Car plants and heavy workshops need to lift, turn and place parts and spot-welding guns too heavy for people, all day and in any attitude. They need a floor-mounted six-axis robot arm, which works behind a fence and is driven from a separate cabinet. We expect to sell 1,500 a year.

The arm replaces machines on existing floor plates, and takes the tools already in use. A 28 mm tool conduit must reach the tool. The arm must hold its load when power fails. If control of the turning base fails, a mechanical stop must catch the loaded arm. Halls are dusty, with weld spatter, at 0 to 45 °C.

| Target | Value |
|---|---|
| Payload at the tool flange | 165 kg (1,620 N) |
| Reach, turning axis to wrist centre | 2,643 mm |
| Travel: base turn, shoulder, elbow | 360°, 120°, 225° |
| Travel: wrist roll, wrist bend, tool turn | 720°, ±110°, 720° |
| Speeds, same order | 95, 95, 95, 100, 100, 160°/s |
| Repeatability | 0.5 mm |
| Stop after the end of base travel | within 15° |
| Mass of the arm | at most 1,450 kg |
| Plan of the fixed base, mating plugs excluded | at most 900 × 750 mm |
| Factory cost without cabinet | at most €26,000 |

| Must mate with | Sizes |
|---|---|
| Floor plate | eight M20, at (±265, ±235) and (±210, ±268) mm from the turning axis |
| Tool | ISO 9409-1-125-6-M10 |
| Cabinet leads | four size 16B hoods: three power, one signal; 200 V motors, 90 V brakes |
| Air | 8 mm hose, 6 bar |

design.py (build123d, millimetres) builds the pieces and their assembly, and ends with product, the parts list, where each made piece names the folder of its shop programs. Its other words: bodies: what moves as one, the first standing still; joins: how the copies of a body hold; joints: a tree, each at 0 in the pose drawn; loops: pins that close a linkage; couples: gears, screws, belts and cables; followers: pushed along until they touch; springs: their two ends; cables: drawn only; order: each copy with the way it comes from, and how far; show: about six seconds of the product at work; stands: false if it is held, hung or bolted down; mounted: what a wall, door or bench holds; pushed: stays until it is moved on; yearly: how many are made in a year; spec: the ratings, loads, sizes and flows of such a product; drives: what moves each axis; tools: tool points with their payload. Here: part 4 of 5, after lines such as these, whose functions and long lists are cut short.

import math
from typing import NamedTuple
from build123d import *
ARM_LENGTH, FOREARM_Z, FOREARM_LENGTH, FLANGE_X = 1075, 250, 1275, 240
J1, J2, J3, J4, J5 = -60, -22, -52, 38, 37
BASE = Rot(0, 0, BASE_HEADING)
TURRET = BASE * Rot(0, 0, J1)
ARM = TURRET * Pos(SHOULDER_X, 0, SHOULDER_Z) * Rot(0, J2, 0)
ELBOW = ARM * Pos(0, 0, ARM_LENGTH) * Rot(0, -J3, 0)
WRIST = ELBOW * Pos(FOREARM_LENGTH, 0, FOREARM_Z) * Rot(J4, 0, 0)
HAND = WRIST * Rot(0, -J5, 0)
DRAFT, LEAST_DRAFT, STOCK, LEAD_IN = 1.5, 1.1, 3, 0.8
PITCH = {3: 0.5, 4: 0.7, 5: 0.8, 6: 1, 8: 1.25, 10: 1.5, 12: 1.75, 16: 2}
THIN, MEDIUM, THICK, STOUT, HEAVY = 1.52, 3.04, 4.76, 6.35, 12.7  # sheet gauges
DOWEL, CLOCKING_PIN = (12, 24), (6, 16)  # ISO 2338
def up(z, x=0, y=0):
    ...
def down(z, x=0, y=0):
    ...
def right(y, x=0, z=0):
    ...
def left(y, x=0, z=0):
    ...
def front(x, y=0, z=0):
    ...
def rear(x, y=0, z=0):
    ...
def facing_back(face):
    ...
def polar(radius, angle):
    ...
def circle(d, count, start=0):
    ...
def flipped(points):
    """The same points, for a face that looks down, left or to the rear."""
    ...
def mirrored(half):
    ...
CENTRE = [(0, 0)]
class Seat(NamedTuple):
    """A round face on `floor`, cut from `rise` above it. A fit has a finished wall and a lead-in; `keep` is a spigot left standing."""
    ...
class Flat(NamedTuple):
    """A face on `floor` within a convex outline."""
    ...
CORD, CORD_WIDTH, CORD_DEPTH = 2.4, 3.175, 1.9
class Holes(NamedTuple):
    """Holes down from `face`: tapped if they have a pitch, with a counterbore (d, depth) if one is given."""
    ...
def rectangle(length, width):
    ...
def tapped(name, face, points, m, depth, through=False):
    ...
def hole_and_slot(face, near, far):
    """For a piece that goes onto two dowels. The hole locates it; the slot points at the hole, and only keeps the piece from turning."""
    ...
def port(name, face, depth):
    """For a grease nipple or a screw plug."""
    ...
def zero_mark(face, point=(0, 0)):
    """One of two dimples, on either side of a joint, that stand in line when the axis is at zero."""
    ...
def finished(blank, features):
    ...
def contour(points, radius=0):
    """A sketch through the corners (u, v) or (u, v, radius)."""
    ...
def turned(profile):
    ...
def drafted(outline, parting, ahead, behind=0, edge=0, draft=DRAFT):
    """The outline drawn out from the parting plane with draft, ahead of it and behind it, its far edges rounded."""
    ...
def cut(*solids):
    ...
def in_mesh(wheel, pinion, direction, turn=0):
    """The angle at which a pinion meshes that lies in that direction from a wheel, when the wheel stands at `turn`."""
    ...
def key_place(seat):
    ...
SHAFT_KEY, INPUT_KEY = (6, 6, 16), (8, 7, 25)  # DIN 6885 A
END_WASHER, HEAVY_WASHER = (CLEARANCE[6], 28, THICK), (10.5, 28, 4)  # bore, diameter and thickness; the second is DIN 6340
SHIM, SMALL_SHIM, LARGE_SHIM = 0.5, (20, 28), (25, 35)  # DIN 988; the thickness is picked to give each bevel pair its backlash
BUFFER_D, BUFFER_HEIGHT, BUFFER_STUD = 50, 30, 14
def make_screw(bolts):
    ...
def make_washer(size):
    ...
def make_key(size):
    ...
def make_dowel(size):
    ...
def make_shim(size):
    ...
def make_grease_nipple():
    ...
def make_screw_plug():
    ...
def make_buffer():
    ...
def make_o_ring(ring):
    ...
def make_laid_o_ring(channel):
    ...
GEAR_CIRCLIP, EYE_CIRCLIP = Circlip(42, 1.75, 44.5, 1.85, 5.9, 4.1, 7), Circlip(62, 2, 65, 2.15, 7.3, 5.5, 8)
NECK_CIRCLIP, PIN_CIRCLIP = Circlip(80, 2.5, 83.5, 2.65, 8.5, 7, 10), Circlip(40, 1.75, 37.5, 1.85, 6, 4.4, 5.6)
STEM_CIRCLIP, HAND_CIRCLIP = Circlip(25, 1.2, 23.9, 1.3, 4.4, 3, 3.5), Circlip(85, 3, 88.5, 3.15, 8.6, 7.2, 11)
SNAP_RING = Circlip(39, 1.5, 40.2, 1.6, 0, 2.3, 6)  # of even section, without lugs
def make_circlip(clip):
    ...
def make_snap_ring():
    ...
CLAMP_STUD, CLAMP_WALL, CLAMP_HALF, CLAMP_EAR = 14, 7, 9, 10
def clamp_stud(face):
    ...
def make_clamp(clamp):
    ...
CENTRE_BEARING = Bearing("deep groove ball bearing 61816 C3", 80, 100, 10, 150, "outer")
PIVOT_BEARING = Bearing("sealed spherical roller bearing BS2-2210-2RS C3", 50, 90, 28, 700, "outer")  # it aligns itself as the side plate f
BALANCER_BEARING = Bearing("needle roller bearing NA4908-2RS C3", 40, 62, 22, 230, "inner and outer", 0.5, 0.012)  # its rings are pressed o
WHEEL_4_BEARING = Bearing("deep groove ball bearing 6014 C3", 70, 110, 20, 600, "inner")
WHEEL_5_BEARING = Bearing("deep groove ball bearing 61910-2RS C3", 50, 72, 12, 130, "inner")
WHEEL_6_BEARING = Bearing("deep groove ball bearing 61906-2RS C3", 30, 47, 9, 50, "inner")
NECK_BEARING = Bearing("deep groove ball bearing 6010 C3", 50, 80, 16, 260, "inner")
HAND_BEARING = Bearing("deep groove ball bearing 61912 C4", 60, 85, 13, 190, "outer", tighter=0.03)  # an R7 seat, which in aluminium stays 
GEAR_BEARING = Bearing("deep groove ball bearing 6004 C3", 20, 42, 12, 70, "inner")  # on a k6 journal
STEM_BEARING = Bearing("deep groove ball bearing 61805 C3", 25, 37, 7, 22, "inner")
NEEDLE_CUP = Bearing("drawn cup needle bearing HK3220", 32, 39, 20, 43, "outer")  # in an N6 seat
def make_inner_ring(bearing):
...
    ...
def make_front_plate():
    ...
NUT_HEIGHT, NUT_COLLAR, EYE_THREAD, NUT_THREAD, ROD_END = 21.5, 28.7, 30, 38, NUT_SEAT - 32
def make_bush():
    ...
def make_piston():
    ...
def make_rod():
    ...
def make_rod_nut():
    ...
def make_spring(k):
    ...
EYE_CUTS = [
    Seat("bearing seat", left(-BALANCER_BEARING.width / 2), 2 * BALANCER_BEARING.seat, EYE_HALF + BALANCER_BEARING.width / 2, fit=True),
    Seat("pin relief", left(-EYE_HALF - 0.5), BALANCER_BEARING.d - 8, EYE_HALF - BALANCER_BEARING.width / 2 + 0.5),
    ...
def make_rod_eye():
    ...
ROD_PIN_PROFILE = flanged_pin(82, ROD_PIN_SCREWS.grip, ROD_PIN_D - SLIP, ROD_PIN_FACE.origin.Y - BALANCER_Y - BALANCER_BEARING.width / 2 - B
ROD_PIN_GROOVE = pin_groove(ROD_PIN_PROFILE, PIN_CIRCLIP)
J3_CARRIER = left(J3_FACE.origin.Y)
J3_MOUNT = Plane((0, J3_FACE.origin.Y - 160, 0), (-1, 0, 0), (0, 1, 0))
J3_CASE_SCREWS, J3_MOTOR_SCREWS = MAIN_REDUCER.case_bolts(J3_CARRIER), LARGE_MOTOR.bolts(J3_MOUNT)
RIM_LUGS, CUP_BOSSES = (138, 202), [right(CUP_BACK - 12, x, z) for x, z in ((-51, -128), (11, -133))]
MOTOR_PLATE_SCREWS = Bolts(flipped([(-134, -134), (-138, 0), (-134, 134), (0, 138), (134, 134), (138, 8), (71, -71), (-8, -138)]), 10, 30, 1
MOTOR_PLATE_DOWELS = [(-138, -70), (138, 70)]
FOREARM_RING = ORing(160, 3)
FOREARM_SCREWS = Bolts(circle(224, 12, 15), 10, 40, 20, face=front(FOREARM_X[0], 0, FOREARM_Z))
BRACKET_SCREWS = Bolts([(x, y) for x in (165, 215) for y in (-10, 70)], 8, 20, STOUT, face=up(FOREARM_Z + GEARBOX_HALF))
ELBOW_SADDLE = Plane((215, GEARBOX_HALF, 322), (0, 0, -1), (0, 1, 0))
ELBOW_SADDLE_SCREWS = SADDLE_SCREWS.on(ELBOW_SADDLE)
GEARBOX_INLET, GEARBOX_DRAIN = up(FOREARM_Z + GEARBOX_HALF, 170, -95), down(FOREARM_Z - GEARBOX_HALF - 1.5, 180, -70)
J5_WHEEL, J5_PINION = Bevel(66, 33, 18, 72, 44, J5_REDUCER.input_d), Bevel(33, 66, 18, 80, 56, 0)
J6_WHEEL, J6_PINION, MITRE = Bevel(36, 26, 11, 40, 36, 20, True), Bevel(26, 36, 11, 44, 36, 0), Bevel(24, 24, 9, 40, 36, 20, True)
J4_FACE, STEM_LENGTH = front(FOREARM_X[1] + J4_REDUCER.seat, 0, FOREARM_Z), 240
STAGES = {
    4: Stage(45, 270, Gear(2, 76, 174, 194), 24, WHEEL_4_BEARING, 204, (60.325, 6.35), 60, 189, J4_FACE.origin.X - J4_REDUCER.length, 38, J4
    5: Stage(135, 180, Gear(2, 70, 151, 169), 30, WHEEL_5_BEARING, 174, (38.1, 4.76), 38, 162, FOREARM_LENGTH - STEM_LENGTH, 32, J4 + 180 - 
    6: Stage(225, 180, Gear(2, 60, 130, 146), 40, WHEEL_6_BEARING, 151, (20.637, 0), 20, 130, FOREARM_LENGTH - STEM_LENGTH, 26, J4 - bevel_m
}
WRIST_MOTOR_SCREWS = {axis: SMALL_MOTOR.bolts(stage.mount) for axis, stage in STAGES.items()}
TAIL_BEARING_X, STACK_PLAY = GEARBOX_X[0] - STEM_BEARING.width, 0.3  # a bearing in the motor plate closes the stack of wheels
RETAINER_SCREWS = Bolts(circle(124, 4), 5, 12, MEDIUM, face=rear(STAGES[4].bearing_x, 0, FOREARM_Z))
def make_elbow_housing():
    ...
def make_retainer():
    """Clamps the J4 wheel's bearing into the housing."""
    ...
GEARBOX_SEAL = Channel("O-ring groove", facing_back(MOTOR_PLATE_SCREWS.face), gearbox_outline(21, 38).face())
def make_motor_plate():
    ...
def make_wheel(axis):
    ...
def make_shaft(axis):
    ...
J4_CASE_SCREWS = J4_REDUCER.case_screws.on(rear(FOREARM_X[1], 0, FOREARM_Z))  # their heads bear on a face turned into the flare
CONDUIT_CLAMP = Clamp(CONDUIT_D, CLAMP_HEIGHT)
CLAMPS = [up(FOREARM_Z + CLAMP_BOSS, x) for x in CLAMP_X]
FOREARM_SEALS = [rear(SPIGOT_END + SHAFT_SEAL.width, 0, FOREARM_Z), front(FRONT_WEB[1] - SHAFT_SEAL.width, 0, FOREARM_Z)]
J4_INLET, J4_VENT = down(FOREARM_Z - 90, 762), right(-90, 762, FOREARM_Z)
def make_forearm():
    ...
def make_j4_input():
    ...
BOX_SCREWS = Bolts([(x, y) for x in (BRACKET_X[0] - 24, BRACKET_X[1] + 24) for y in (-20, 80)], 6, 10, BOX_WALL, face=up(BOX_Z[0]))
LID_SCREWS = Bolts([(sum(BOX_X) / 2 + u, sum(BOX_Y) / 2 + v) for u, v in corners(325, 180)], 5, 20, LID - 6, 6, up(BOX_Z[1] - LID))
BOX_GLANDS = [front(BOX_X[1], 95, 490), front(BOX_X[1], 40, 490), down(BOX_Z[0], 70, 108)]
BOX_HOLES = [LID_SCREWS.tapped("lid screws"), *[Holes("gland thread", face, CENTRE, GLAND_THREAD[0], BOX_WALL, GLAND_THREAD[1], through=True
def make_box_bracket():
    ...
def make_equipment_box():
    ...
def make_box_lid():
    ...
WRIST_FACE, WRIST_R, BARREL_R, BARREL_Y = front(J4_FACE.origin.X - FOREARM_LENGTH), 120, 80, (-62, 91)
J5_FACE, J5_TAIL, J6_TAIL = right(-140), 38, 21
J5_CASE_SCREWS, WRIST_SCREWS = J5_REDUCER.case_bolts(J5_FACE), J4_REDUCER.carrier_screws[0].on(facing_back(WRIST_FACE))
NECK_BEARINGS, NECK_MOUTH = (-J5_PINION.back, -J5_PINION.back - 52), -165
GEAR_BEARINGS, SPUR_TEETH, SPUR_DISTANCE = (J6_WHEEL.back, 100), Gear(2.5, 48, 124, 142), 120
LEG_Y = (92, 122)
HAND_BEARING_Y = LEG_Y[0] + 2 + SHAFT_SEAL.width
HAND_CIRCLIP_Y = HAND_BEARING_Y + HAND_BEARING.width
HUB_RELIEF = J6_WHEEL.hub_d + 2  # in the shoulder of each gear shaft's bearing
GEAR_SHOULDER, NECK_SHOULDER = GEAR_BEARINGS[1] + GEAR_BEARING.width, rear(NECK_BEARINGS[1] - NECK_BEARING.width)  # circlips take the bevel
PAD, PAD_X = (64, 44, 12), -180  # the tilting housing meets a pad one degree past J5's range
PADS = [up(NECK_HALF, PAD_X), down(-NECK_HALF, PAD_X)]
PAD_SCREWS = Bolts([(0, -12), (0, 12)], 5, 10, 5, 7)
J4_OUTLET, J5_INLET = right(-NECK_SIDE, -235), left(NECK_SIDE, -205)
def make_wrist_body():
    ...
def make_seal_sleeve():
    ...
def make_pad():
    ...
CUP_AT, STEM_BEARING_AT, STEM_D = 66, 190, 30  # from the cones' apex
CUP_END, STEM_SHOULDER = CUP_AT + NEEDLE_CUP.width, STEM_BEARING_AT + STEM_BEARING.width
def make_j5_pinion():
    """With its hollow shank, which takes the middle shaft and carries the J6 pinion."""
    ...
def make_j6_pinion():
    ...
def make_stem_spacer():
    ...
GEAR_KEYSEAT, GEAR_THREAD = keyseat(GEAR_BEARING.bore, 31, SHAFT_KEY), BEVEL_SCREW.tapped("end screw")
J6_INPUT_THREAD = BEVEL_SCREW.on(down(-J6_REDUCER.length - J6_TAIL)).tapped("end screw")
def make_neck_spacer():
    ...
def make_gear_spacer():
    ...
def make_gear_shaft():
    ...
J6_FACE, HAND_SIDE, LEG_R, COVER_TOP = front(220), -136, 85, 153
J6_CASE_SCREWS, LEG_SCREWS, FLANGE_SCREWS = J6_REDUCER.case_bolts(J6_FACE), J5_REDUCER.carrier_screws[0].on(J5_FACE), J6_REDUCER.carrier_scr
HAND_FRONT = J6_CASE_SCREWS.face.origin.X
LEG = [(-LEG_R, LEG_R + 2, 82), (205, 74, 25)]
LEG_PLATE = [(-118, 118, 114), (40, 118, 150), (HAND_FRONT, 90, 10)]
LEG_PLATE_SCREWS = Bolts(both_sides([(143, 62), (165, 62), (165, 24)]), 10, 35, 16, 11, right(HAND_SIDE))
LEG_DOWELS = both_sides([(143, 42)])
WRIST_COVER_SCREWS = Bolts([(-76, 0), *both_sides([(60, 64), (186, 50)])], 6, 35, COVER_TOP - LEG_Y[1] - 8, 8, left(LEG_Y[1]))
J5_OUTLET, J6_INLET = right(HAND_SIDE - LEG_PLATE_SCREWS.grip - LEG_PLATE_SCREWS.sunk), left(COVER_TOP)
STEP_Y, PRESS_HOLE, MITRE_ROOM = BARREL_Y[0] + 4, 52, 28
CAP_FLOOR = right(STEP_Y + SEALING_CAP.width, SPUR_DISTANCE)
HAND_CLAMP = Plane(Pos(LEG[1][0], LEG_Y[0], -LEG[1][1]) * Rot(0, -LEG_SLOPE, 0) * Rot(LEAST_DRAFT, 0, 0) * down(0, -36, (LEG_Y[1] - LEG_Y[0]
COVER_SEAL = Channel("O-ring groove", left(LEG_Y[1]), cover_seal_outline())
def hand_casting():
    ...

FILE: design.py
HAND_CUTS = [
    Flat("cover face", left(LEG_Y[1], 60), rectangle(320, 200)),
    Seat("hand bearing seat", left(HAND_BEARING_Y), 2 * HAND_BEARING.seat, LEG_Y[1] - HAND_BEARING_Y, fit=True),
    HAND_CIRCLIP.undercut(left(HAND_CIRCLIP_Y)),
    Seat("seal seat", left(HAND_BEARING_Y - SHAFT_SEAL.width), SHAFT_SEAL.d, SHAFT_SEAL.width, fit=True),
    Seat("gear bearing seat", left(GEAR_BEARINGS[0], SPUR_DISTANCE), 2 * GEAR_BEARING.seat, LEG_Y[1] - GEAR_BEARINGS[0], fit=True),
    Seat("hub relief", left(GEAR_BEARINGS[0] - 4, SPUR_DISTANCE), HUB_RELIEF),
    GEAR_CIRCLIP.undercut(left(GEAR_SHOULDER, SPUR_DISTANCE)),
    COVER_SEAL,
    WRIST_COVER_SCREWS.tapped("cover screws"),
    Flat("leg plate face", right(HAND_SIDE, 140), rectangle(130, 230)),
    Seat("press hole", CAP_FLOOR.offset(-14), PRESS_HOLE, 14 + SEALING_CAP.width),
    Seat("cap seat", CAP_FLOOR, SEALING_CAP.d, SEALING_CAP.width),
    LEG_PLATE_SCREWS.tapped("leg plate screws"),
    Holes("dowel holes", right(HAND_SIDE), LEG_DOWELS, DOWEL[0], DOWEL[1] / 2, reamed=True),
    Flat("reducer face", front(HAND_FRONT, LEG_Y[0] - 1 - 125), rectangle(250, 240), 9),
    *J6_REDUCER.housing_cuts(J6_FACE)[1:],
    clamp_stud(HAND_CLAMP),
    zero_mark(up(98, 168)),
]


def make_hand():
    return finished(hand_casting(), HAND_CUTS)


def leg_plate_casting():
    depth = LEG_PLATE_SCREWS.grip + LEG_PLATE_SCREWS.sunk + STOCK
    return drafted(contour(mirrored(LEG_PLATE)), right(HAND_SIDE + STOCK), depth, edge=6)


LEG_PLATE_CUTS = [
    Flat("inner face", left(HAND_SIDE, 31), rectangle(320, 260)),
    *J5_REDUCER.carrier_cuts(J5_FACE, HAND_SIDE - J5_FACE.origin.Y),
    *hole_and_slot(left(HAND_SIDE), *LEG_DOWELS),
    LEG_SCREWS.cleared("carrier screws"),
    LEG_PLATE_SCREWS.cleared("housing screws"),
    port("grease port", J5_OUTLET, J5_FACE.origin.Y - J5_OUTLET.origin.Y),
    zero_mark(up(117.5, 0, -148)),
]


def make_leg_plate():
    return finished(leg_plate_casting(), LEG_PLATE_CUTS)


def wrist_cover_casting():
    face = right(LEG_Y[1] - STOCK)
    with BuildSketch() as room, Locations((0, 0), (SPUR_DISTANCE, 0)):
        Circle(SPUR_TEETH.tip + 4)
    with BuildPart() as cover:
        add(drafted(contour(mirrored(LEG)), face, 0, COVER_TOP - LEG_Y[1] + STOCK, edge=5))
        cut(drafted(room.sketch, face, 0, SPUR_TEETH.end + 3 - LEG_Y[1] + STOCK, draft=2))
    return cover.part


WRIST_COVER_CUTS = [
    Flat("joint face", right(LEG_Y[1], 60), rectangle(320, 200)),
    WRIST_COVER_SCREWS.cleared("screw holes"),
    port("grease port", J6_INLET, 12),
]


def make_wrist_cover():
    return finished(wrist_cover_casting(), WRIST_COVER_CUTS)


FLANGE_D, FLANGE_RECESS, FLANGE_CIRCLE = 160, 80, 125  # ISO 9409-1-125-6-M10
FLANGE_Z = FLANGE_X - J6_FACE.origin.X
TOOL_FLANGE = [(0, 0), (J6_REDUCER.carrier_d / 2, 0), (J6_REDUCER.carrier_d / 2, -6, LEAD_IN), (FLANGE_D / 2, -6, 1), (FLANGE_D / 2, FLANGE_Z, 1),
               (FLANGE_RECESS / 2, FLANGE_Z, LEAD_IN), (FLANGE_RECESS / 2, FLANGE_Z - 8), (0, FLANGE_Z - 8)]
J6_OUTLET = up(FLANGE_Z - 8)
TOOL_FLANGE_CUTS = [
    FLANGE_SCREWS.on(Plane.XY).cleared("carrier screws"),
    tapped("tool screws", up(FLANGE_Z), circle(FLANGE_CIRCLE, 6, 30), 10, 14),
    Holes("tool dowel", up(FLANGE_Z), [polar(FLANGE_CIRCLE / 2, 0)], 10, 12, reamed=True),
    port("grease port", J6_OUTLET, J6_OUTLET.origin.Z),
    pin_hole(down(0), *flipped([J6_REDUCER.carrier_pin])),
    zero_mark(left(FLANGE_D / 2, 0, 7)),
]


def make_tool_flange():
    return finished(turned(TOOL_FLANGE), TOOL_FLANGE_CUTS)


# ================================================================ Where the pieces lie
def at(frame, plane, turn=0):
    return frame * plane.location * Rot(0, 0, turn)


J1_TURN = 180 - in_mesh(CENTRE_TEETH, J1_TEETH, J1_MOTOR_ANGLE)

MOUNTS = {1: at(TURRET, J1_MOUNT), 2: at(TURRET, J2_MOUNT), 3: at(ELBOW, J3_MOUNT), **{axis: at(ELBOW, stage.mount) for axis, stage in STAGES.items()}}
MOTORS = {axis: LARGE_MOTOR if axis <= 3 else SMALL_MOTOR for axis in MOUNTS}
ROTORS = {**MOUNTS, 1: MOUNTS[1] * Rot(0, 0, J1_TURN), **{axis: MOUNTS[axis] * Rot(0, 0, stage.rotor_turn) for axis, stage in STAGES.items()}}
MAIN, MINOR = (1, 2, 3), (4, 5, 6)
PLUG_TURNS = {1: (0, None, 270), 2: (None, None, 180), 3: (0, 60, 180), 4: (None, None), 5: (235, 235), 6: (270, 270)}  # power, encoder and brake; None is a straight plug
PLUG_KINDS = {"Straight plug": (POWER, True), "Elbow plug": (POWER, False), "Straight encoder plug": (ENCODER, True), "Elbow encoder plug": (ENCODER, False), "Brake plug": (BRAKE, False)}
PLUGS = [(axis, at(MOUNTS[axis], face, turn or 0), (socket, turn is None)) for axis, motor in MOTORS.items() for (socket, face), turn in zip(motor.sockets.items(), PLUG_TURNS[axis])]
SHAFTS = {axis: at(ELBOW, front(0, 0, FOREARM_Z), stage.turn) for axis, stage in STAGES.items()}
SPUR_TURN = in_mesh(SPUR_TEETH, SPUR_TEETH, 0, 180 + J5)
GEAR_SHAFTS = [at(WRIST, left(0), 180), at(HAND, left(0, SPUR_DISTANCE), SPUR_TURN)]
J5_STEM, J6_STEM = at(WRIST, rear(0), 180 + bevel_mesh(J5_WHEEL, 0)), at(WRIST, rear(0), bevel_mesh(J6_WHEEL, 0))
J5_INPUT, J6_INPUT = at(WRIST, J5_FACE, 180), at(HAND, J6_FACE, bevel_mesh(MITRE, SPUR_TURN))
CASES = {1: at(BASE, J1_FACE), 2: at(TURRET, J2_FACE), 3: at(ELBOW, J3_CARRIER), 4: at(ELBOW, J4_FACE), 5: at(WRIST, J5_FACE), 6: at(HAND, J6_FACE)}
CARRIERS = {1: at(TURRET, J1_FACE), 2: at(ARM, HUB_FACE), 3: at(ARM, J3_FACE, 180), 4: at(WRIST, WRIST_FACE), 5: at(HAND, J5_FACE), 6: at(HAND, J6_FACE)}
REDUCERS = {1: J1_REDUCER, 2: MAIN_REDUCER, 3: MAIN_REDUCER, 4: J4_REDUCER, 5: J5_REDUCER, 6: J6_REDUCER}
CASE_RINGS = {axis: at(CASES[axis], down(-reducer.seat)) for axis, reducer in REDUCERS.items()}
BALANCER_BEARINGS = [at(BALANCER, face.offset(-BALANCER_BEARING.width)) for face in (right(-BALANCER_HALF), left(BALANCER_HALF))] + [at(ROD, left(-BALANCER_BEARING.width / 2))]
NECK_RINGS = [at(WRIST, rear(x)) for x in NECK_BEARINGS]
GEAR_RINGS = [shaft * Pos(0, 0, y) for shaft in GEAR_SHAFTS for y in GEAR_BEARINGS]
WHEEL_RINGS = {axis: SHAFTS[axis] * Pos(0, 0, stage.bearing_x) for axis, stage in STAGES.items()}
SPRING_FEET = [at(ROD, front(PISTON_FACE + k * SPRING_STEP)) for k in range(len(SPRINGS))]
J6_SHAFT_RINGS = [SHAFTS[6] * Pos(0, 0, TAIL_BEARING_X), J6_STEM * Pos(0, 0, STEM_BEARING_AT)]
SHAFT_KEYS = [*[shaft * key_place(GEAR_KEYSEAT) for shaft in GEAR_SHAFTS], J6_INPUT * key_place(input_keyseat(J6_REDUCER, J6_TAIL, SHAFT_KEY))]
MITRES, J5_BEVEL = [GEAR_SHAFTS[1], J6_INPUT * Pos(0, 0, SPUR_DISTANCE - J6_FACE.origin.X)], at(WRIST, right(0), 180)
SMALL_BEVELS = {"first gear shaft": GEAR_SHAFTS[0], "second gear shaft": MITRES[0], "J6 input": MITRES[1]}
SMALL_SHIMS = [gear * Pos(0, 0, MITRE.back - SHIM) for gear in SMALL_BEVELS.values()]
PINIONS = {1: J1_PINION, **{axis: stage.pinion for axis, stage in STAGES.items()}}
END_WASHERS = [*[at(gear, down(BEVEL_NOSE)) for gear in SMALL_BEVELS.values()], *[at(ROTORS[axis], up(PINIONS[axis].washer_seat)) for axis in MINOR]]
CLOCKING_PINS = [frame * Pos(*point, z - CLOCKING_PIN[1] / 2) for axis, reducer in REDUCERS.items()
                 for frame, point, z in ((CASES[axis], reducer.case_pin, -reducer.seat), (CARRIERS[axis], reducer.carrier_pin, 0))]
BUFFERS = [*[at(TURRET, face) for face in J2_BUFFERS], *[at(ARM, face) for face in J3_BUFFERS]]
SADDLES, TRUNNIONS = [at(ARM, ARM_SADDLE), at(ELBOW, ELBOW_SADDLE)], [at(TURRET, RIGHT_TRUNNION), at(TURRET, LEFT_TRUNNION)]
SHAFT_SEALS = [*[at(ELBOW, floor) for floor in FOREARM_SEALS], at(HAND, left(HAND_BEARING_Y - SHAFT_SEAL.width))]
DOWELS = [at(frame, face) * Pos(*point, -DOWEL[1] / 2) for frame, face, points in (
    (TURRET, up(DECK_Z), [DECK_DOWEL]), (TURRET, left(PLATE_Y), flipped(PLATE_DOWELS)), (ELBOW, MOTOR_PLATE_SCREWS.face, flipped(MOTOR_PLATE_DOWELS)), (HAND, right(HAND_SIDE), LEG_DOWELS)) for point in points]
# Grease goes in at a nipple, through the reducer, and out at a plug on its far side.
NIPPLES = {
    "J1": ("turret", at(TURRET, J1_INLET)), "J2": ("turret", at(TURRET, J2_INLET)), "J3": ("elbow", at(ELBOW, CUP_BOSSES[0])), "gearbox": ("elbow", at(ELBOW, GEARBOX_INLET)),
    "J4": ("elbow", at(ELBOW, J4_INLET)), "J5": ("wrist", at(WRIST, J5_INLET)), "J6": ("hand", at(HAND, J6_INLET)),
}
SCREW_PLUGS = {
    "J1": ("base", at(CASES[1], J1_DRAIN)), "J2": ("arm", at(ARM, J2_OUTLET)), "J3": ("arm", at(ARM, J3_OUTLET)), "gearbox": ("elbow", at(ELBOW, GEARBOX_DRAIN)),
    "J4": ("wrist", at(WRIST, J4_OUTLET)), "J5": ("hand", at(HAND, J5_OUTLET)), "J6": ("flange", at(CARRIERS[6], J6_OUTLET)),
    "J1 vent": ("turret", at(TURRET, J1_VENT)), "J3 vent": ("elbow", at(ELBOW, CUP_BOSSES[1])), "J4 vent": ("elbow", at(ELBOW, J4_VENT)),
    **{f"trunnion {k}": ("turret", at(pin, PULLER_THREAD.face)) for k, pin in enumerate(TRUNNIONS, 1)},
}
CONDUIT_CLAMPS = [*[at(ELBOW, face) for face in CLAMPS], at(HAND, HAND_CLAMP)]
GROMMETS = [at(BASE, down(TUBE_Z[0])), at(BASE, up(TUBE_Z[1]))]
EARTH_LUG = at(BASE, up(BASE_FLOOR, *EARTH_AT), -90)
GLANDS = [at(BASE, PANEL_OUTSIDE.offset(THICK)) * Pos(*GLAND), *[at(ELBOW, face) for face in BOX_GLANDS]]
FRAMES = {"base": BASE, "turret": TURRET, "arm": ARM, "elbow": ELBOW, "wrist": WRIST, "hand": HAND, "flange": HAND, "can": BALANCER, "centre gear": TURRET,
          **{f"rotor {axis}": rotor for axis, rotor in ROTORS.items()}, **SMALL_BEVELS}
SCREWS = {
    "J1 case screw": ("base", [J1_CASE_SCREWS]),
    "Earth screw": ("base", [EARTH_SCREW]),
    "Panel screw": ("base", [PANEL_SCREWS]),
    "Connector screw": ("base", [CONNECTOR_SCREWS]),
    "Gland plate screw": ("base", [GLAND_SCREWS]),
    "Guard screw": ("base", [GUARD_SCREWS]),
    "Base cover screw": ("base", [RIB_SCREWS, SIDE_COVER_SCREWS]),
    "Crush cup screw": ("base", CRUSH_SCREWS),
    "Hood screw": ("base", [HOOD_SCREWS]),
    "Battery holder screw": ("base", [HOLDER_SCREWS]),
    "Battery cover screw": ("base", [BATTERY_COVER_SCREWS]),
    "Table screw": ("turret", [TABLE_SCREWS]),
    "Centre wheel screw": ("centre gear", [CENTRE_SCREWS]),
    "Deck screw": ("turret", [DECK_SCREWS]),
    "Dog screw": ("turret", [DOG_SCREWS]),
    "Turret motor screw": ("turret", [J1_MOTOR_SCREWS, J2_MOTOR_SCREWS]),
    "J2 case screw": ("turret", [J2_CASE_SCREWS]),
    "J1 pinion screw": ("rotor 1", [J1_PINION.end_screw(HEAVY_WASHER, 25)]),
    **{f"J{axis} pinion screw": (f"rotor {axis}", [PINIONS[axis].end_screw(END_WASHER, 20)]) for axis in MINOR},
    "J2 input screw": ("rotor 2", [INPUT_SCREW]),
    "J3 input screw": ("rotor 3", [INPUT_SCREW]),
    "Side plate screw": ("turret", [PLATE_SCREWS]),
    "Pivot screw": ("turret", [PIVOT_SCREWS]),
    "Right trunnion screw": ("turret", [RIGHT_TRUNNION_SCREWS]),
    "Left trunnion screw": ("turret", [LEFT_TRUNNION_SCREWS]),
    "Clamp plate screw": ("turret", [CLAMP_PLATE_SCREWS, JUNCTION_SCREWS]),
    "Clip screw": ("turret", [CLIP_SCREWS]),
    "Cable guard screw": ("turret", [CABLE_GUARD_SCREWS]),
    "Tie bolt": ("can", [TIE_BOLTS]),
    "End cover screw": ("can", [END_COVER_SCREWS]),
    "Hub screw M12": ("arm", HUB_SCREWS[:1]),
    "Hub screw M16": ("arm", HUB_SCREWS[1:]),
    "Long hub screw": ("arm", [HUB_FRONT_SCREWS]),
    "Head screw M12": ("arm", HEAD_SCREWS[:1]),
    "Head screw M16": ("arm", HEAD_SCREWS[1:]),
    "Rod pin screw": ("arm", [ROD_PIN_SCREWS]),
    "Arm cover screw": ("arm", ARM_COVER_SCREWS),
    "Arm saddle screw": ("arm", [ARM_SADDLE_SCREWS]),
    "J3 case screw": ("elbow", [J3_CASE_SCREWS]),
    "J3 motor screw": ("elbow", [J3_MOTOR_SCREWS]),
    "Retainer screw": ("elbow", [RETAINER_SCREWS]),
    "Motor plate screw": ("elbow", [MOTOR_PLATE_SCREWS]),
    "Wrist motor screw": ("elbow", list(WRIST_MOTOR_SCREWS.values())),
    "Forearm screw": ("elbow", [FOREARM_SCREWS]),
    "J4 case screw": ("elbow", [J4_CASE_SCREWS]),
    "Elbow saddle screw": ("elbow", [ELBOW_SADDLE_SCREWS]),
    "Bracket screw": ("elbow", [BRACKET_SCREWS]),
    "Box screw": ("elbow", [BOX_SCREWS]),
    "Lid screw": ("elbow", [LID_SCREWS]),
    "Wrist screw": ("wrist", [WRIST_SCREWS]),
    "J5 case screw": ("wrist", [J5_CASE_SCREWS]),
    "Pad screw": ("wrist", [PAD_SCREWS.on(face) for face in PADS]),
    "Bevel wheel screw": ("first gear shaft", [BEVEL_SCREW]),
    "Mitre screw": ("second gear shaft", [BEVEL_SCREW]),
    "J6 input screw": ("J6 input", [BEVEL_SCREW]),
    "J5 carrier screw": ("hand", [LEG_SCREWS]),
    "Leg plate screw": ("hand", [LEG_PLATE_SCREWS]),
    "J6 case screw": ("hand", [J6_CASE_SCREWS]),
    "Wrist cover screw": ("hand", [WRIST_COVER_SCREWS]),
    "Flange screw": ("flange", [FLANGE_SCREWS]),
}


def screw_places(name):
    body, patterns = SCREWS[name]
    return [FRAMES[body] * place for bolts in patterns for place in bolts.places()]


def screws(name):
    screw = make_screw(SCREWS[name][1][0])
    return [place * screw for place in screw_places(name)]


def each(places, piece):
    return [place * piece for place in places]


def plugs_of(name):
    return each([place for _, place, kind in PLUGS if kind == PLUG_KINDS[name]], make_plug(*PLUG_KINDS[name]))


def in_grooves(faces, ring):
    return each([face * Pos(0, 0, -0.4 * ring.cord) for face in faces], make_o_ring(ring))


if __name__ == "__main__":
    assembly = Compound(children=[
        BASE * make_base(),  # Base-1
        BASE * make_connector_panel(),  # Connector panel-1
        *each([at(BASE, PANEL_OUTSIDE) * Pos(*point) for point in CONNECTORS[:3]], make_connector(POWER_PINS)),  # Connector
        at(BASE, PANEL_OUTSIDE) * Pos(*CONNECTORS[3]) * make_connector(SIGNAL_PINS),  # Signal connector-1
        BASE * make_gland_plate(),  # Gland plate-1
        *each(GLANDS, make_fitting(GLAND_THREAD, GLAND_TAIL, 20, 19, 24, 10.2)),  # Cable gland
        at(BASE, PANEL_OUTSIDE) * Pos(*AIR_INLET) * make_fitting(AIR_THREAD, AIR_TAIL, 19, 16.5, 18, 8.2),  # Air fitting-1
        EARTH_LUG * make_earth_lug(),  # Earth lug-1
        at(BASE, up(BASE_FLOOR, *BASE_CLAMP_AT)) * make_clamp(BASE_CLAMP),  # Base clamp-1
        BASE * make_stop_slider(),  # Stop slider-1
        *each([at(BASE, facing_back(seat)) for seat in CRUSH_SEATS], make_crush_cup()),  # Crush cup
        BASE * make_top_guard(),  # Top guard-1
        BASE * COVER_LEAN * make_front_cover(),  # Front cover-1
        BASE * make_side_cover(),  # Side cover-1
        BASE * make_battery_holder(),  # Battery holder-1
        *each([at(BASE, cell) for cell in CELLS], make_cell()),  # Cell
        BASE * make_battery_cover(),  # Battery cover-1
        BASE * make_battery_hood(),  # Battery hood-1

        CASES[1] * make_reducer_case(J1_REDUCER, TUBE_END_D),  # J1 reducer case-1
        CARRIERS[1] * make_carrier(J1_REDUCER),  # J1 reducer carrier-1
        CARRIERS[1] * make_j1_input(),  # J1 reducer input-1
        *in_grooves([CASE_RINGS[1]], J1_REDUCER.case_ring),  # J1 case O-ring
        *in_grooves([CARRIERS[1]], J1_REDUCER.carrier_ring),  # J1 carrier O-ring
        BASE * make_cable_tube(),  # Cable tube-1
        *each(GROMMETS, make_grommet()),  # Grommet
        TURRET * make_table(),  # Table-1
        *in_grooves([at(TURRET, up(DECK_Z))], TABLE_RING),  # Table O-ring
        TURRET * make_dog(),  # J1 dog-1
        TURRET * make_centre_wheel(),  # Centre wheel-1
        at(TURRET, up(CENTRE_SEAT)) * make_inner_ring(CENTRE_BEARING),  # Centre bearing inner ring-1
        at(TURRET, up(CENTRE_SEAT)) * make_outer_ring(CENTRE_BEARING),  # Centre bearing outer ring-1
        ROTORS[1] * make_pinion(J1_PINION),  # J1 pinion-1
        at(ROTORS[1], up(J1_PINION.washer_seat)) * make_washer(HEAVY_WASHER),  # J1 pinion washer-1

        TURRET * make_turret(),  # Turret-1
        at(TURRET, SEAL_FLOOR) * make_seal(TUBE_SEAL),  # Tube seal-1
        TURRET * make_side_plate(),  # Side plate-1
        at(TURRET, PIVOT_FACE) * make_pin(PIVOT_PIN, PIVOT_SCREWS),  # Pivot pin-1
        *each(TRUNNIONS, make_pin(TRUNNION_PIN, TRUNNION_SCREWS, PULLER_THREAD)),  # Trunnion pin
        TURRET * make_clamp_plate(),  # Clamp plate-1
        at(TURRET, JUNCTION_BOX) * make_junction_box(),  # Junction box-1
        TURRET * make_cable_guard(),  # Cable guard-1
        at(TURRET, TURRET_CLAMP_FACE) * make_clamp(HARNESS_CLAMP),  # Turret clamp-1
        *each([at(TURRET, face) for face in BRANCH_FACES.values()], make_clamp(BRANCH_CLAMP)),  # Branch clamp

        *each(BUFFERS, make_buffer()),  # Stop buffer
        *each([CASES[2], CASES[3]], make_reducer_case(MAIN_REDUCER)),  # Main reducer case
        *each([CARRIERS[2], CARRIERS[3]], make_carrier(MAIN_REDUCER)),  # Main reducer carrier
        *each([ROTORS[axis] * Pos(0, 0, MAIN_TAIL) for axis in (2, 3)], make_main_input()),  # Main reducer input
        *in_grooves([CASE_RINGS[2], CASE_RINGS[3]], MAIN_REDUCER.case_ring),  # Main case O-ring
        *in_grooves([CARRIERS[2], CARRIERS[3]], MAIN_REDUCER.carrier_ring),  # Main carrier O-ring

        *each([MOUNTS[axis] for axis in MAIN], make_motor(LARGE_MOTOR)),  # Large motor stator
        *each([ROTORS[axis] for axis in MAIN], make_rotor(LARGE_MOTOR)),  # Large motor rotor
        *each([MOUNTS[axis] for axis in MAIN], make_brake(LARGE_MOTOR)),  # Large motor brake
        *each([MOUNTS[axis] for axis in MAIN], make_encoder(LARGE_MOTOR)),  # Large motor encoder
        *each([MOUNTS[axis] for axis in MAIN], make_encoder_cap(LARGE_MOTOR)),  # Large motor cap
        *each([ROTORS[axis] * key_place(LARGE_MOTOR.keyseat) for axis in MAIN], make_key(LARGE_MOTOR.key)),  # Large motor key
        *in_grooves([MOUNTS[axis] for axis in MAIN], LARGE_MOTOR.o_ring),  # Large motor O-ring
        *each([MOUNTS[axis] for axis in MINOR], make_motor(SMALL_MOTOR)),  # Small motor stator
        *each([ROTORS[axis] for axis in MINOR], make_rotor(SMALL_MOTOR)),  # Small motor rotor
        *each([MOUNTS[axis] for axis in MINOR], make_brake(SMALL_MOTOR)),  # Small motor brake
        *each([MOUNTS[axis] for axis in MINOR], make_encoder(SMALL_MOTOR)),  # Small motor encoder
        *each([MOUNTS[axis] for axis in MINOR], make_encoder_cap(SMALL_MOTOR)),  # Small motor cap
        *each([ROTORS[axis] * key_place(SMALL_MOTOR.keyseat) for axis in MINOR], make_key(SMALL_MOTOR.key)),  # Small motor key
        *in_grooves([MOUNTS[axis] for axis in MINOR], SMALL_MOTOR.o_ring),  # Small motor O-ring
        *plugs_of("Straight plug"),  # Straight plug
        *plugs_of("Elbow plug"),  # Elbow plug
        *plugs_of("Straight encoder plug"),  # Straight encoder plug
        *plugs_of("Elbow encoder plug"),  # Elbow encoder plug
        *plugs_of("Brake plug"),  # Brake plug

        BALANCER * make_balancer_housing(),  # Balancer housing-1
        BALANCER * make_end_cover(),  # End cover-1
        BALANCER * ALONG_X * make_can(),  # Balancer can-1
        BALANCER * make_front_plate(),  # Front plate-1
        *each([at(BALANCER, front(x)) for x in BUSH_X], make_bush()),  # Rod bush
        at(BALANCER, front(BUSH_FACE - WIPER.width)) * make_seal(WIPER),  # Rod wiper-1
        ROD * ALONG_X * make_rod(),  # Rod-1
        ROD * ALONG_X * make_piston(),  # Piston-1
        at(ROD, rear(NUT_SEAT)) * make_rod_nut(),  # Rod nut-1
        ROD * make_rod_eye(),  # Rod eye-1
        at(ROD, left(BALANCER_BEARING.width / 2)) * make_circlip(EYE_CIRCLIP),  # Eye circlip-1
        SPRING_FEET[0] * make_spring(0),  # Outer spring-1
        SPRING_FEET[1] * make_spring(1),  # Middle spring-1
        SPRING_FEET[2] * make_spring(2),  # Inner spring-1
        *each(BALANCER_BEARINGS, make_inner_ring(BALANCER_BEARING)),  # Balancer bearing inner ring
        *each(BALANCER_BEARINGS, make_outer_ring(BALANCER_BEARING)),  # Balancer bearing outer ring

        ARM * make_lower_arm(),  # Lower arm-1
        at(ARM, ROD_PIN_FACE) * make_pin(ROD_PIN_PROFILE, ROD_PIN_SCREWS, ROD_PIN_GROOVE),  # Rod pin-1
        at(at(ARM, ROD_PIN_FACE), ROD_PIN_GROOVE.floor) * make_circlip(PIN_CIRCLIP),  # Pin circlip-1
        at(ARM, right(ARM_PARTING)) * make_inner_ring(PIVOT_BEARING),  # Pivot bearing inner ring-1
        at(ARM, right(ARM_PARTING)) * make_outer_ring(PIVOT_BEARING),  # Pivot bearing outer ring-1
        ARM * make_arm_cover(),  # Arm cover-1
        at(ARM, HUB_CLAMP_FACE) * make_clamp(HARNESS_CLAMP),  # Hub clamp-1
        *each(SADDLES, make_saddle()),  # Cable saddle
        *each(SADDLES, make_saddle_liner()),  # Saddle liner

        ELBOW * make_elbow_housing(),  # Elbow housing-1
        ELBOW * make_motor_plate(),  # Motor plate-1
        at(ELBOW, GEARBOX_SEAL.face.offset(-CORD_DEPTH / 2)) * make_laid_o_ring(GEARBOX_SEAL),  # Gearbox O-ring-1
        ELBOW * make_retainer(),  # Bearing retainer-1
        ROTORS[4] * make_pinion(STAGES[4].pinion),  # J4 pinion-1
        ROTORS[5] * make_pinion(STAGES[5].pinion),  # J5 pinion-1
        ROTORS[6] * make_pinion(STAGES[6].pinion),  # J6 pinion-1
        *each(END_WASHERS, make_washer(END_WASHER)),  # End washer
        SHAFTS[4] * make_wheel(4),  # J4 wheel-1
        SHAFTS[5] * make_wheel(5),  # J5 wheel-1
        SHAFTS[6] * make_wheel(6),  # J6 wheel-1
        WHEEL_RINGS[4] * make_inner_ring(WHEEL_4_BEARING),  # J4 wheel bearing inner ring-1
        WHEEL_RINGS[4] * make_outer_ring(WHEEL_4_BEARING),  # J4 wheel bearing outer ring-1
        WHEEL_RINGS[5] * make_inner_ring(WHEEL_5_BEARING),  # J5 wheel bearing inner ring-1
        WHEEL_RINGS[5] * make_outer_ring(WHEEL_5_BEARING),  # J5 wheel bearing outer ring-1
        WHEEL_RINGS[6] * make_inner_ring(WHEEL_6_BEARING),  # J6 wheel bearing inner ring-1
        WHEEL_RINGS[6] * make_outer_ring(WHEEL_6_BEARING),  # J6 wheel bearing outer ring-1
        *each(J6_SHAFT_RINGS, make_inner_ring(STEM_BEARING)),  # J6 shaft bearing inner ring
        *each(J6_SHAFT_RINGS, make_outer_ring(STEM_BEARING)),  # J6 shaft bearing outer ring
        SHAFTS[4] * make_shaft(4),  # J4 shaft-1
        SHAFTS[5] * make_shaft(5),  # J5 shaft-1
        SHAFTS[6] * make_shaft(6),  # J6 shaft-1
        *each(SHAFT_KEYS, make_key(SHAFT_KEY)),  # Shaft key
        ELBOW * make_forearm(),  # Forearm-1
        *in_grooves([at(ELBOW, FOREARM_SCREWS.face)], FOREARM_RING),  # Forearm O-ring
        *each(SHAFT_SEALS, make_seal(SHAFT_SEAL)),  # Shaft seal
        *each(CONDUIT_CLAMPS, make_clamp(CONDUIT_CLAMP)),  # Conduit clamp
        ELBOW * make_box_bracket(),  # Box bracket-1
        ELBOW * make_equipment_box(),  # Equipment box-1
        ELBOW * make_box_lid(),  # Box lid-1
        CASES[4] * make_reducer_case(J4_REDUCER, J4_REDUCER.body_d - 42),  # J4 reducer case-1
        CARRIERS[4] * make_carrier(J4_REDUCER),  # J4 reducer carrier-1
        at(ELBOW, J4_FACE, STAGES[4].turn) * make_j4_input(),  # J4 reducer input-1
        *in_grooves([CASE_RINGS[4]], J4_REDUCER.case_ring),  # J4 case O-ring
        *in_grooves([CARRIERS[4]], J4_REDUCER.carrier_ring),  # J4 carrier O-ring

        WRIST * make_wrist_body(),  # Wrist body-1
        at(WRIST, left(0)) * make_seal_sleeve(),  # Seal sleeve-1
        *each([at(WRIST, face) for face in PADS], make_pad()),  # Stop pad
        J5_STEM * make_j5_pinion(),  # J5 bevel pinion-1
        J5_BEVEL * make_bevel(J5_WHEEL, INPUT_KEY),  # J5 bevel wheel-1
        J5_BEVEL * Pos(0, 0, J5_WHEEL.back - SHIM) * make_shim(LARGE_SHIM),  # Large shim-1
        *each(SMALL_SHIMS, make_shim(SMALL_SHIM)),  # Small shim
        J6_STEM * make_j6_pinion(),  # J6 bevel pinion-1
        GEAR_SHAFTS[0] * make_bevel(J6_WHEEL, SHAFT_KEY),  # J6 bevel wheel-1
        J5_STEM * Pos(0, 0, CUP_AT) * make_needle_cup(),  # Needle bearing-1
        at(J5_STEM, down(CUP_AT)) * make_snap_ring(),  # Cup snap ring-1
        J5_STEM * make_stem_spacer(),  # Stem spacer-1
        J6_STEM * Pos(0, 0, STEM_SHOULDER) * make_circlip(STEM_CIRCLIP),  # Stem circlip-1
        at(WRIST, NECK_SHOULDER) * make_circlip(NECK_CIRCLIP),  # Neck circlip-1
        *each([at(WRIST, left(GEAR_SHOULDER)), at(HAND, left(GEAR_SHOULDER, SPUR_DISTANCE))], make_circlip(GEAR_CIRCLIP)),  # Gear circlip
        *each(NECK_RINGS, make_inner_ring(NECK_BEARING)),  # Neck bearing inner ring
        *each(NECK_RINGS, make_outer_ring(NECK_BEARING)),  # Neck bearing outer ring
        NECK_RINGS[0] * Pos(0, 0, NECK_BEARING.width) * make_neck_spacer(),  # Neck spacer-1
        *each(GEAR_SHAFTS, make_gear_shaft()),  # Gear shaft
        *each(GEAR_RINGS, make_inner_ring(GEAR_BEARING)),  # Gear bearing inner ring
        *each(GEAR_RINGS, make_outer_ring(GEAR_BEARING)),  # Gear bearing outer ring
        *each([ring * Pos(0, 0, GEAR_BEARING.width) for ring in GEAR_RINGS[::2]], make_gear_spacer()),  # Gear spacer
        CASES[5] * make_reducer_case(J5_REDUCER),  # J5 reducer case-1
        CARRIERS[5] * make_carrier(J5_REDUCER),  # J5 reducer carrier-1
        J5_INPUT * make_shaft_input(J5_REDUCER, J5_TAIL, INPUT_KEY),  # J5 reducer input-1
        J5_INPUT * key_place(input_keyseat(J5_REDUCER, J5_TAIL, INPUT_KEY)) * make_key(INPUT_KEY),  # J5 input key-1
        *in_grooves([CASE_RINGS[5]], J5_REDUCER.case_ring),  # J5 case O-ring
        *in_grooves([CARRIERS[5]], J5_REDUCER.carrier_ring),  # J5 carrier O-ring

        HAND * make_hand(),  # Tilting housing-1
        HAND * make_leg_plate(),  # Leg plate-1
        HAND * make_wrist_cover(),  # Wrist cover-1
        at(HAND, COVER_SEAL.face.offset(-CORD_DEPTH / 2)) * make_laid_o_ring(COVER_SEAL),  # Cover O-ring-1
        at(HAND, left(HAND_BEARING_Y)) * make_inner_ring(HAND_BEARING),  # J5 support bearing inner ring-1
        at(HAND, left(HAND_BEARING_Y)) * make_outer_ring(HAND_BEARING),  # J5 support bearing outer ring-1
        at(HAND, left(HAND_CIRCLIP_Y)) * make_circlip(HAND_CIRCLIP),  # J5 support circlip-1
        *each(MITRES, make_bevel(MITRE, SHAFT_KEY)),  # Mitre gear
        at(HAND, CAP_FLOOR) * make_sealing_cap(),  # Sealing cap-1
        CASES[6] * make_reducer_case(J6_REDUCER),  # J6 reducer case-1
        CARRIERS[6] * make_carrier(J6_REDUCER),  # J6 reducer carrier-1
        J6_INPUT * make_shaft_input(J6_REDUCER, J6_TAIL, SHAFT_KEY, J6_INPUT_THREAD),  # J6 reducer input-1
        *in_grooves([CASE_RINGS[6]], J6_REDUCER.case_ring),  # J6 case O-ring
        *in_grooves([CARRIERS[6]], J6_REDUCER.carrier_ring),  # J6 carrier O-ring
        CARRIERS[6] * make_tool_flange(),  # Tool flange-1

        *each(DOWELS, make_dowel(DOWEL)),  # Dowel
        *each(CLOCKING_PINS, make_dowel(CLOCKING_PIN)),  # Clocking pin
        *each([place for _, place in NIPPLES.values()], make_grease_nipple()),  # Grease nipple
        *each([place for _, place in SCREW_PLUGS.values()], make_screw_plug()),  # Screw plug
        *screws("J1 case screw"),  # J1 case screw
        *screws("Earth screw"),  # Earth screw
        *screws("Panel screw"),  # Panel screw
        *screws("Connector screw"),  # Connector screw
        *screws("Gland plate screw"),  # Gland plate screw
        *screws("Guard screw"),  # Guard screw
        *screws("Base cover screw"),  # Base cover screw
        *screws("Crush cup screw"),  # Crush cup screw
        *screws("Hood screw"),  # Hood screw
        *screws("Battery holder screw"),  # Battery holder screw
        *screws("Battery cover screw"),  # Battery cover screw
        *screws("Table screw"),  # Table screw
        *screws("Centre wheel screw"),  # Centre wheel screw
        *screws("Deck screw"),  # Deck screw
        *screws("Dog screw"),  # Dog screw
        *screws("Turret motor screw"),  # Turret motor screw
        *screws("J2 case screw"),  # J2 case screw
        *screws("J1 pinion screw"),  # J1 pinion screw
        *screws("J4 pinion screw"),  # J4 pinion screw
        *screws("J5 pinion screw"),  # J5 pinion screw
        *screws("J6 pinion screw"),  # J6 pinion screw
        *screws("J2 input screw"),  # J2 input screw
        *screws("J3 input screw"),  # J3 input screw
        *screws("Side plate screw"),  # Side plate screw
        *screws("Pivot screw"),  # Pivot screw
        *screws("Right trunnion screw"),  # Right trunnion screw
        *screws("Left trunnion screw"),  # Left trunnion screw
        *screws("Clamp plate screw"),  # Clamp plate screw
        *screws("Clip screw"),  # Clip screw
        *screws("Cable guard screw"),  # Cable guard screw
        *screws("Tie bolt"),  # Tie bolt
        *screws("End cover screw"),  # End cover screw
        *screws("Hub screw M12"),  # Hub screw M12
        *screws("Hub screw M16"),  # Hub screw M16
        *screws("Long hub screw"),  # Long hub screw
        *screws("Head screw M12"),  # Head screw M12
        *screws("Head screw M16"),  # Head screw M16
        *screws("Rod pin screw"),  # Rod pin screw
        *screws("Arm cover screw"),  # Arm cover screw
        *screws("Arm saddle screw"),  # Arm saddle screw
        *screws("J3 case screw"),  # J3 case screw
        *screws("J3 motor screw"),  # J3 motor screw
        *screws("Retainer screw"),  # Retainer screw
        *screws("Motor plate screw"),  # Motor plate screw
        *screws("Wrist motor screw"),  # Wrist motor screw
        *screws("Forearm screw"),  # Forearm screw
        *screws("J4 case screw"),  # J4 case screw
        *screws("Elbow saddle screw"),  # Elbow saddle screw
        *screws("Bracket screw"),  # Bracket screw
        *screws("Box screw"),  # Box screw
        *screws("Lid screw"),  # Lid screw
        *screws("Wrist screw"),  # Wrist screw
        *screws("J5 case screw"),  # J5 case screw
        *screws("Pad screw"),  # Pad screw
        *screws("Bevel wheel screw"),  # Bevel wheel screw
        *screws("Mitre screw"),  # Mitre screw
        *screws("J6 input screw"),  # J6 input screw
        *screws("J5 carrier screw"),  # J5 carrier screw
        *screws("Leg plate screw"),  # Leg plate screw
        *screws("J6 case screw"),  # J6 case screw
        *screws("Wrist cover screw"),  # Wrist cover screw
        *screws("Flange screw"),  # Flange screw
    ])


# ================================================================ The product
# Screws are of class 12.9 and set in thread locker, as is the rod in its eye; the earth screw goes in dry. The gear chambers are filled with grease. The stop slider is quenched and tempered.
IRON, ALUMINIUM, GEAR_STEEL, ALLOY, MILD, SHEET = "ductile iron", "aluminium A356", "case-hardening steel 16MnCr5", "alloy steel 42CrMo4", "mild steel S235", "steel DC01"
RUBBER = "rubber NBR"
YELLOW, GREY, BLACK, BRIGHT = "#f5cf00 paint", "#80847f paint", "blackened steel", "bright steel"
MADE = {
    (IRON, GREY): ["Base"],
    (SHEET, GREY): ["Top guard", "Front cover", "Side cover", "Battery cover", "Battery hood"],
    (MILD, GREY): ["Connector panel", "Gland plate"],
    (SHEET, BRIGHT): ["Bearing retainer"],
    (MILD, BLACK): ["Crush cup"],
    (RUBBER, "black rubber"): ["Saddle liner"],
    (IRON, YELLOW): ["Table", "Turret", "Side plate", "Lower arm", "Balancer housing", "Front plate", "Rod eye"],
    (SHEET, YELLOW): ["Cable guard", "Arm cover", "Cable saddle", "End cover"],
    (MILD, YELLOW): ["J1 dog", "Clamp plate", "Balancer can", "Box bracket"],
    (ALUMINIUM, YELLOW): ["Elbow housing", "Forearm", "Wrist body", "Tilting housing", "Leg plate", "Wrist cover"],
    ("aluminium 6061-T6", YELLOW): ["Motor plate"],
    (GEAR_STEEL, BRIGHT): ["Centre wheel", "J1 pinion", "J4 pinion", "J5 pinion", "J6 pinion", "J4 wheel", "J5 wheel", "J6 wheel", "Gear shaft"],
    (ALLOY, BLACK): ["Pivot pin", "Trunnion pin", "Rod pin", "Tool flange", "Stop slider"],
    (ALLOY, "chrome"): ["Rod"],
    (ALLOY, BRIGHT): ["J4 shaft", "J5 shaft", "J6 shaft"],
    ("steel C45", BRIGHT): ["Cable tube", "Piston", "Neck spacer", "Gear spacer", "Stem spacer"],
    ("spring steel", BLACK): SPRING_NAMES,
    ("steel C45", BLACK): ["End washer"],
    ("bearing steel 100Cr6", BRIGHT): ["Seal sleeve"],
}
BEARINGS = {"Centre": CENTRE_BEARING, "Pivot": PIVOT_BEARING, "Balancer": BALANCER_BEARING, "J4 wheel": WHEEL_4_BEARING, "J5 wheel": WHEEL_5_BEARING, "J6 wheel": WHEEL_6_BEARING,
            "J6 shaft": STEM_BEARING, "Neck": NECK_BEARING, "Gear": GEAR_BEARING, "J5 support": HAND_BEARING}
REDUCER_NAMES = {1: ("J1", 1), 2: ("Main", 1), 3: ("Main", 2), 4: ("J4", 1), 5: ("J5", 1), 6: ("J6", 1)}
INPUT_GRAMS = {"J1": 4700, "Main": 1700, "J4": 1600, "J5": 380, "J6": 180}
MOTOR_NAMES = {axis: ("Large", axis) if axis in MAIN else ("Small", axis - 3) for axis in MOUNTS}


def xyz(vector):
    return [round(value, 4) for value in vector]


def point(frame, *local):
    return xyz((frame * Pos(*local)).position)


def way(frame, *local):
    return xyz((frame * Pos(*(local or (0, 0, 1)))).position - frame.position)


def female(features):
    return [{"male": False, "d": holes.d, "pitch": holes.pitch, "from": point(holes.face.location, *p, 0), "to": point(holes.face.location, *p, -holes.depth)}
            for holes in features if holes.pitch for p in holes.points]


def male(d, pitch, start, end, face=Plane.XY):
    return [{"male": True, "d": d, "pitch": pitch, "from": point(face.location, 0, 0, start), "to": point(face.location, 0, 0, end)}]


def bought(name, material, finish, grams, threads=()):
    return {"bought": name, "material": material, "finish": finish, "grams": round(grams, 1), **({"threads": threads} if threads else {})}


def o_ring(ring):
    return {"bought": f"ORING {ring.bore}x{ring.cord}"}


def laid_o_ring(channel):
    length = channel.outline.outer_wire().length
    return bought(f"O-ring {round(length / math.pi - CORD)} x {CORD}, NBR 70", RUBBER, "black rubber", 0.0056 * length)


def circlip(clip, grams):
    kind = "bore circlip DIN 472" if clip.in_bore else "shaft circlip DIN 471"
    return {**bought(f"{kind} {clip.d} x {clip.thickness}, groove {clip.groove_d} x {clip.slot}", "spring steel", BLACK, grams), "flexible": True}


def seal(kind, size, grams):
    return bought(f"{kind} {size.bore} x {size.d} x {size.width}, NBR", RUBBER, "black rubber", grams)


def shim(size, grams):
    return bought("shim ring DIN 988 {} x {} x {}".format(*size, SHIM), "steel", BRIGHT, grams)


def cable_clamp(clamp, grams):
    return bought(f"rubber-lined two-screw cable clamp for {clamp.bore - 2} to {clamp.bore + 2} mm, on a stud M10", "aluminium", "aluminium", grams, male(10, PITCH[10], 0, -CLAMP_STUD))


def key(size):
    return bought("parallel key DIN6885 A {} x {} x {}, steel C45".format(*size), "steel C45", BRIGHT, math.prod(size) * 0.0074)


def bevel(gear, grams, shank=""):
    """No stock part: a gear maker cuts and laps it to this drawing, as the shop's hob cuts no bevels. It is listed as bought"""
    return bought(f"lapped bevel gear, module {BEVEL_MODULE}, {gear.teeth} teeth{shank}, case-hardened", "hardened steel", BRIGHT, grams)


pieces = {name: {"folder": name.lower().replace(" ", "_"), "material": material, "finish": finish} for (material, finish), names in MADE.items() for name in names}
pieces["Rod"]["threads"] = [*male(*ROD_THREAD, ROD_END, ROD_END + NUT_THREAD), *male(*ROD_THREAD, EYE_SHANK + 4, EYE_SHANK + EYE_THREAD)]
pieces["Rod eye"]["threads"] = female(EYE_CUTS[-1:])
for name, (_, patterns) in SCREWS.items():
    pieces[name] = {"bought": f"ISO4762 M{patterns[0].m}x{patterns[0].length}", "finish": BLACK}
pieces["J4 case screw"]["finish"] = YELLOW
for name, bearing in BEARINGS.items():
    pieces[f"{name} bearing inner ring"] = bought(bearing.name, "bearing steel", BRIGHT, 0.3 * bearing.grams)
    pieces[f"{name} bearing outer ring"] = bought(bearing.name, "bearing steel", BRIGHT, 0.7 * bearing.grams)
for axis, reducer in REDUCERS.items():
    size = REDUCER_NAMES[axis][0]
    pieces[f"{size} reducer case"] = bought(reducer.name, "hardened steel", BLACK, 0.35 * reducer.grams, female(case_holes(reducer)))
    pieces[f"{size} reducer carrier"] = bought(reducer.name, "hardened steel", BLACK, 0.6 * reducer.grams, female(carrier_holes(reducer)))
    pieces[f"{size} reducer input"] = bought(reducer.name, "hardened steel", BRIGHT, INPUT_GRAMS[size], female({1: [J1_INPUT_HOLES], 6: [J6_INPUT_THREAD]}.get(axis, [])))
    pieces[f"{size} case O-ring"], pieces[f"{size} carrier O-ring"] = o_ring(reducer.case_ring), o_ring(reducer.carrier_ring)

for size, motor in (("Large", LARGE_MOTOR), ("Small", SMALL_MOTOR)):
    threads = {"rotor": female([motor.shaft_end]), "stator": [], "cap": []}
    for socket, face in motor.sockets.items():
        threads["cap" if socket == ENCODER else "stator"] += male(*socket, 2, SOCKET_LENGTH, face)
    for part, material, finish, share in (("stator", "electrical steel", "black paint", 0.6), ("rotor", "steel", BRIGHT, 0.28), ("brake", "steel", "zinc steel", 0.1),
                                          ("encoder", "aluminium", "black plastic", 0.012), ("cap", "PA6-GF30", "#c4222a plastic", 0.008)):
        pieces[f"{size} motor {part}"] = bought(motor.name, material, finish, share * motor.grams, threads.get(part))
    pieces[f"{size} motor key"], pieces[f"{size} motor O-ring"] = key(motor.key), o_ring(motor.o_ring)
PLUG_RATINGS = {POWER: "power plug M28, {}, 8 contacts, 500 V 50 A, cable 9 to 13 mm", ENCODER: "encoder plug M23, {}, 12 contacts, shielded, 60 V, cable 6 to 9 mm",
                BRAKE: "brake plug M17, {}, 3 contacts, 250 V 5 A, cable 4 to 6 mm"}
for name, (socket, straight) in PLUG_KINDS.items():
    pieces[name] = bought(f"keyed circular {PLUG_RATINGS[socket].format('straight' if straight else 'angled')}, IP67", "aluminium", "#3c403a paint", (110 if straight else 150) * socket.size ** 2,
                          female([Holes("coupling ring", down(2), CENTRE, socket.d, SOCKET_LENGTH - 2, socket.pitch)]))
pieces |= {
    "Connector": bought("heavy-duty modular bulkhead connector, size 16B, two levers, coding pins, 500 V: 4 contacts of 70 A, 4 of 40 A and 4 of 10 A", "aluminium", "#8d9091 paint", 380),
    "Signal connector": bought("heavy-duty bulkhead connector, size 16B, two levers, coding pins, 72 contacts, 250 V 10 A", "aluminium", "#8d9091 paint", 330),
    "Cable gland": bought("cable gland M16 x 1.5, cable 4.5 to 10 mm, nylon, IP68", "pa6", "light grey plastic", 10, male(*GLAND_THREAD, 0, -GLAND_TAIL)),
    "Air fitting": bought("push-in pneumatic bulkhead union M16x1, 8 mm tube, 10 bar", "brass", "nickel", 38, male(*AIR_THREAD, 0, -AIR_TAIL)),
    "Earth lug": bought("cable lug with a raised barrel, for an M6 screw and a 6 mm2 lead", "copper", "tin", 2),
    "Grommet": bought("edge grommet for a tube of 70 x 4, NBR", RUBBER, "black rubber", 10),
    "Base clamp": cable_clamp(BASE_CLAMP, 90),
    "Turret clamp": cable_clamp(HARNESS_CLAMP, 80),
    "Hub clamp": cable_clamp(HARNESS_CLAMP, 80),
    "Branch clamp": cable_clamp(BRANCH_CLAMP, 70),
    "Battery holder": bought("battery holder 4 x D, 6 V, with leads and a resettable fuse 0.5 A", "ABS", "black plastic", 140),
    "Cell": bought("alkaline cell LR20, size D, 1.5 V", "steel", "#b87333 paint", 140),
    "Tube seal": seal("radial shaft seal DIN 3760 A", TUBE_SEAL, 45),
    "Shaft seal": seal("radial shaft seal DIN 3760 A", SHAFT_SEAL, 30),
    "Rod wiper": seal("metal-cased rod wiper", WIPER, 12),
    "Sealing cap": bought(f"sealing cap {SEALING_CAP.d} x {SEALING_CAP.width}, NBR on steel", RUBBER, "black rubber", 22),
    "Rod bush": bought(f"self-lubricating bush {ROD_D} x {BUSH_D} x {BUSH_LENGTH}, bronze with graphite plugs", "bronze", "bronze", 200),
    "Junction box": bought("junction box 95 x 64 x 60 with a cable gland and two circular sockets", "aluminium", YELLOW, 450),
    "Stop buffer": bought(f"polyurethane crash buffer {BUFFER_D} x {BUFFER_HEIGHT}, 95 Shore A, one stud M10", "polyurethane, 95 shore a", "black rubber", 110, male(10, PITCH[10], 0, -BUFFER_STUD)),
    "Stop pad": bought("rectangular polyurethane buffer {} x {} x {}, 95 Shore A, steel-backed".format(*PAD), "polyurethane, 95 shore a", "black rubber", 65),
    "Table O-ring": o_ring(TABLE_RING),
    "Forearm O-ring": o_ring(FOREARM_RING),
    "Gearbox O-ring": laid_o_ring(GEARBOX_SEAL),
    "Cover O-ring": laid_o_ring(COVER_SEAL),
    "Gear circlip": circlip(GEAR_CIRCLIP, 5.4),
    "Eye circlip": circlip(EYE_CIRCLIP, 11),
    "Neck circlip": circlip(NECK_CIRCLIP, 22),
    "Pin circlip": circlip(PIN_CIRCLIP, 6),
    "Stem circlip": circlip(STEM_CIRCLIP, 1.9),
    "J5 support circlip": circlip(HAND_CIRCLIP, 25),
    "Cup snap ring": {**bought(f"bore snap ring BR {SNAP_RING.d} for needle bearings, groove {SNAP_RING.groove_d} x {SNAP_RING.slot}", "spring steel", BLACK, 3), "flexible": True},
    "J1 pinion washer": bought("heavy washer DIN 6340 {} x {} x {}, hardened".format(*HEAVY_WASHER), "hardened steel", BLACK, 16.6),
    "Small shim": shim(SMALL_SHIM, 1.2),
    "Large shim": shim(LARGE_SHIM, 1.9),
    "Rod nut": {"bought": "ISO10511 M24x2"},
    "Dowel": {"bought": "ISO2338 {}x{}".format(*DOWEL)},
    "Clocking pin": {"bought": "ISO2338 {}x{}".format(*CLOCKING_PIN)},
    "Shaft key": key(SHAFT_KEY),
    "J5 input key": key(INPUT_KEY),
    "Conduit clamp": cable_clamp(CONDUIT_CLAMP, 70),
    "Equipment box": bought("aluminium enclosure 345 x 200 x 85, IP65", "aluminium", "#d5d6cb paint", 1650, female(BOX_HOLES)),
    "Box lid": bought("lid for aluminium enclosure 345 x 200, with gasket", "aluminium", "#d5d6cb paint", 900),
    "J5 bevel pinion": bevel(J5_PINION, 1420, ", on a hollow splined shank"),
    "J5 bevel wheel": bevel(J5_WHEEL, 1180),
    "J6 bevel pinion": bevel(J6_PINION, 1170, ", on a splined shank"),
    "J6 bevel wheel": bevel(J6_WHEEL, 290),
    "Mitre gear": bevel(MITRE, 160),
    "Needle bearing": bought(NEEDLE_CUP.name, "bearing steel", BRIGHT, NEEDLE_CUP.grams),
    "Grease nipple": bought("cone-head lubricating nipple with thread M10 x 1", "zinc steel", "zinc steel", 6.1, male(10, 1, 0, -5.5)),
    "Screw plug": bought("taper screw plug DIN906 M10x1, steel, hexagon socket 5", MILD, "zinc steel", 3.5, male(10, 1, 0, -8)),
}


def named(*names):
    """Copies: a name without a number stands for its first copy."""
    return [name if name.rpartition("-")[2].isdigit() else f"{name}-1" for name in names]


def numbered(name, numbers):
    return [f"{name}-{number}" for number in numbers]


def motor_parts(axis, *parts):
    size, number = MOTOR_NAMES[axis]
    return [f"{size} motor {part}-{number}" for part in parts]


def reducer_parts(axis, *parts):
    size, number = REDUCER_NAMES[axis]
    return [f"{size} {part}-{number}" if "O-ring" in part else f"{size} reducer {part}-{number}" for part in parts]


def rings(name, side, *numbers):
    return numbered(f"{name} bearing {side} ring", numbers or [1])


def plugs(axis):
    """Name, place and outlet of its power plug, its encoder plug and, if it has one, its brake plug."""
    kinds, names = [kind for _, _, kind in PLUGS], {kind: name for name, kind in PLUG_KINDS.items()}
    return [(f"{names[kind]}-{kinds[:k + 1].count(kind)}", place, at(place, plug_outlet(*kind))) for k, (owner, place, kind) in enumerate(PLUGS) if owner == axis]


def port_copy(ports, name):
    return f"{'Grease nipple' if ports is NIPPLES else 'Screw plug'}-{list(ports).index(name) + 1}"


def motor_case(*axes):
    return [name for axis in axes for name in (*motor_parts(axis, "stator", "brake", "encoder", "cap", "O-ring"), *[plug for plug, *_ in plugs(axis)])]


def case(axis):
    return [*reducer_parts(axis, "case", "case O-ring"), f"Clocking pin-{2 * axis - 1}"]


def carrier(axis):
    return [*reducer_parts(axis, "carrier", "carrier O-ring"), f"Clocking pin-{2 * axis}"]
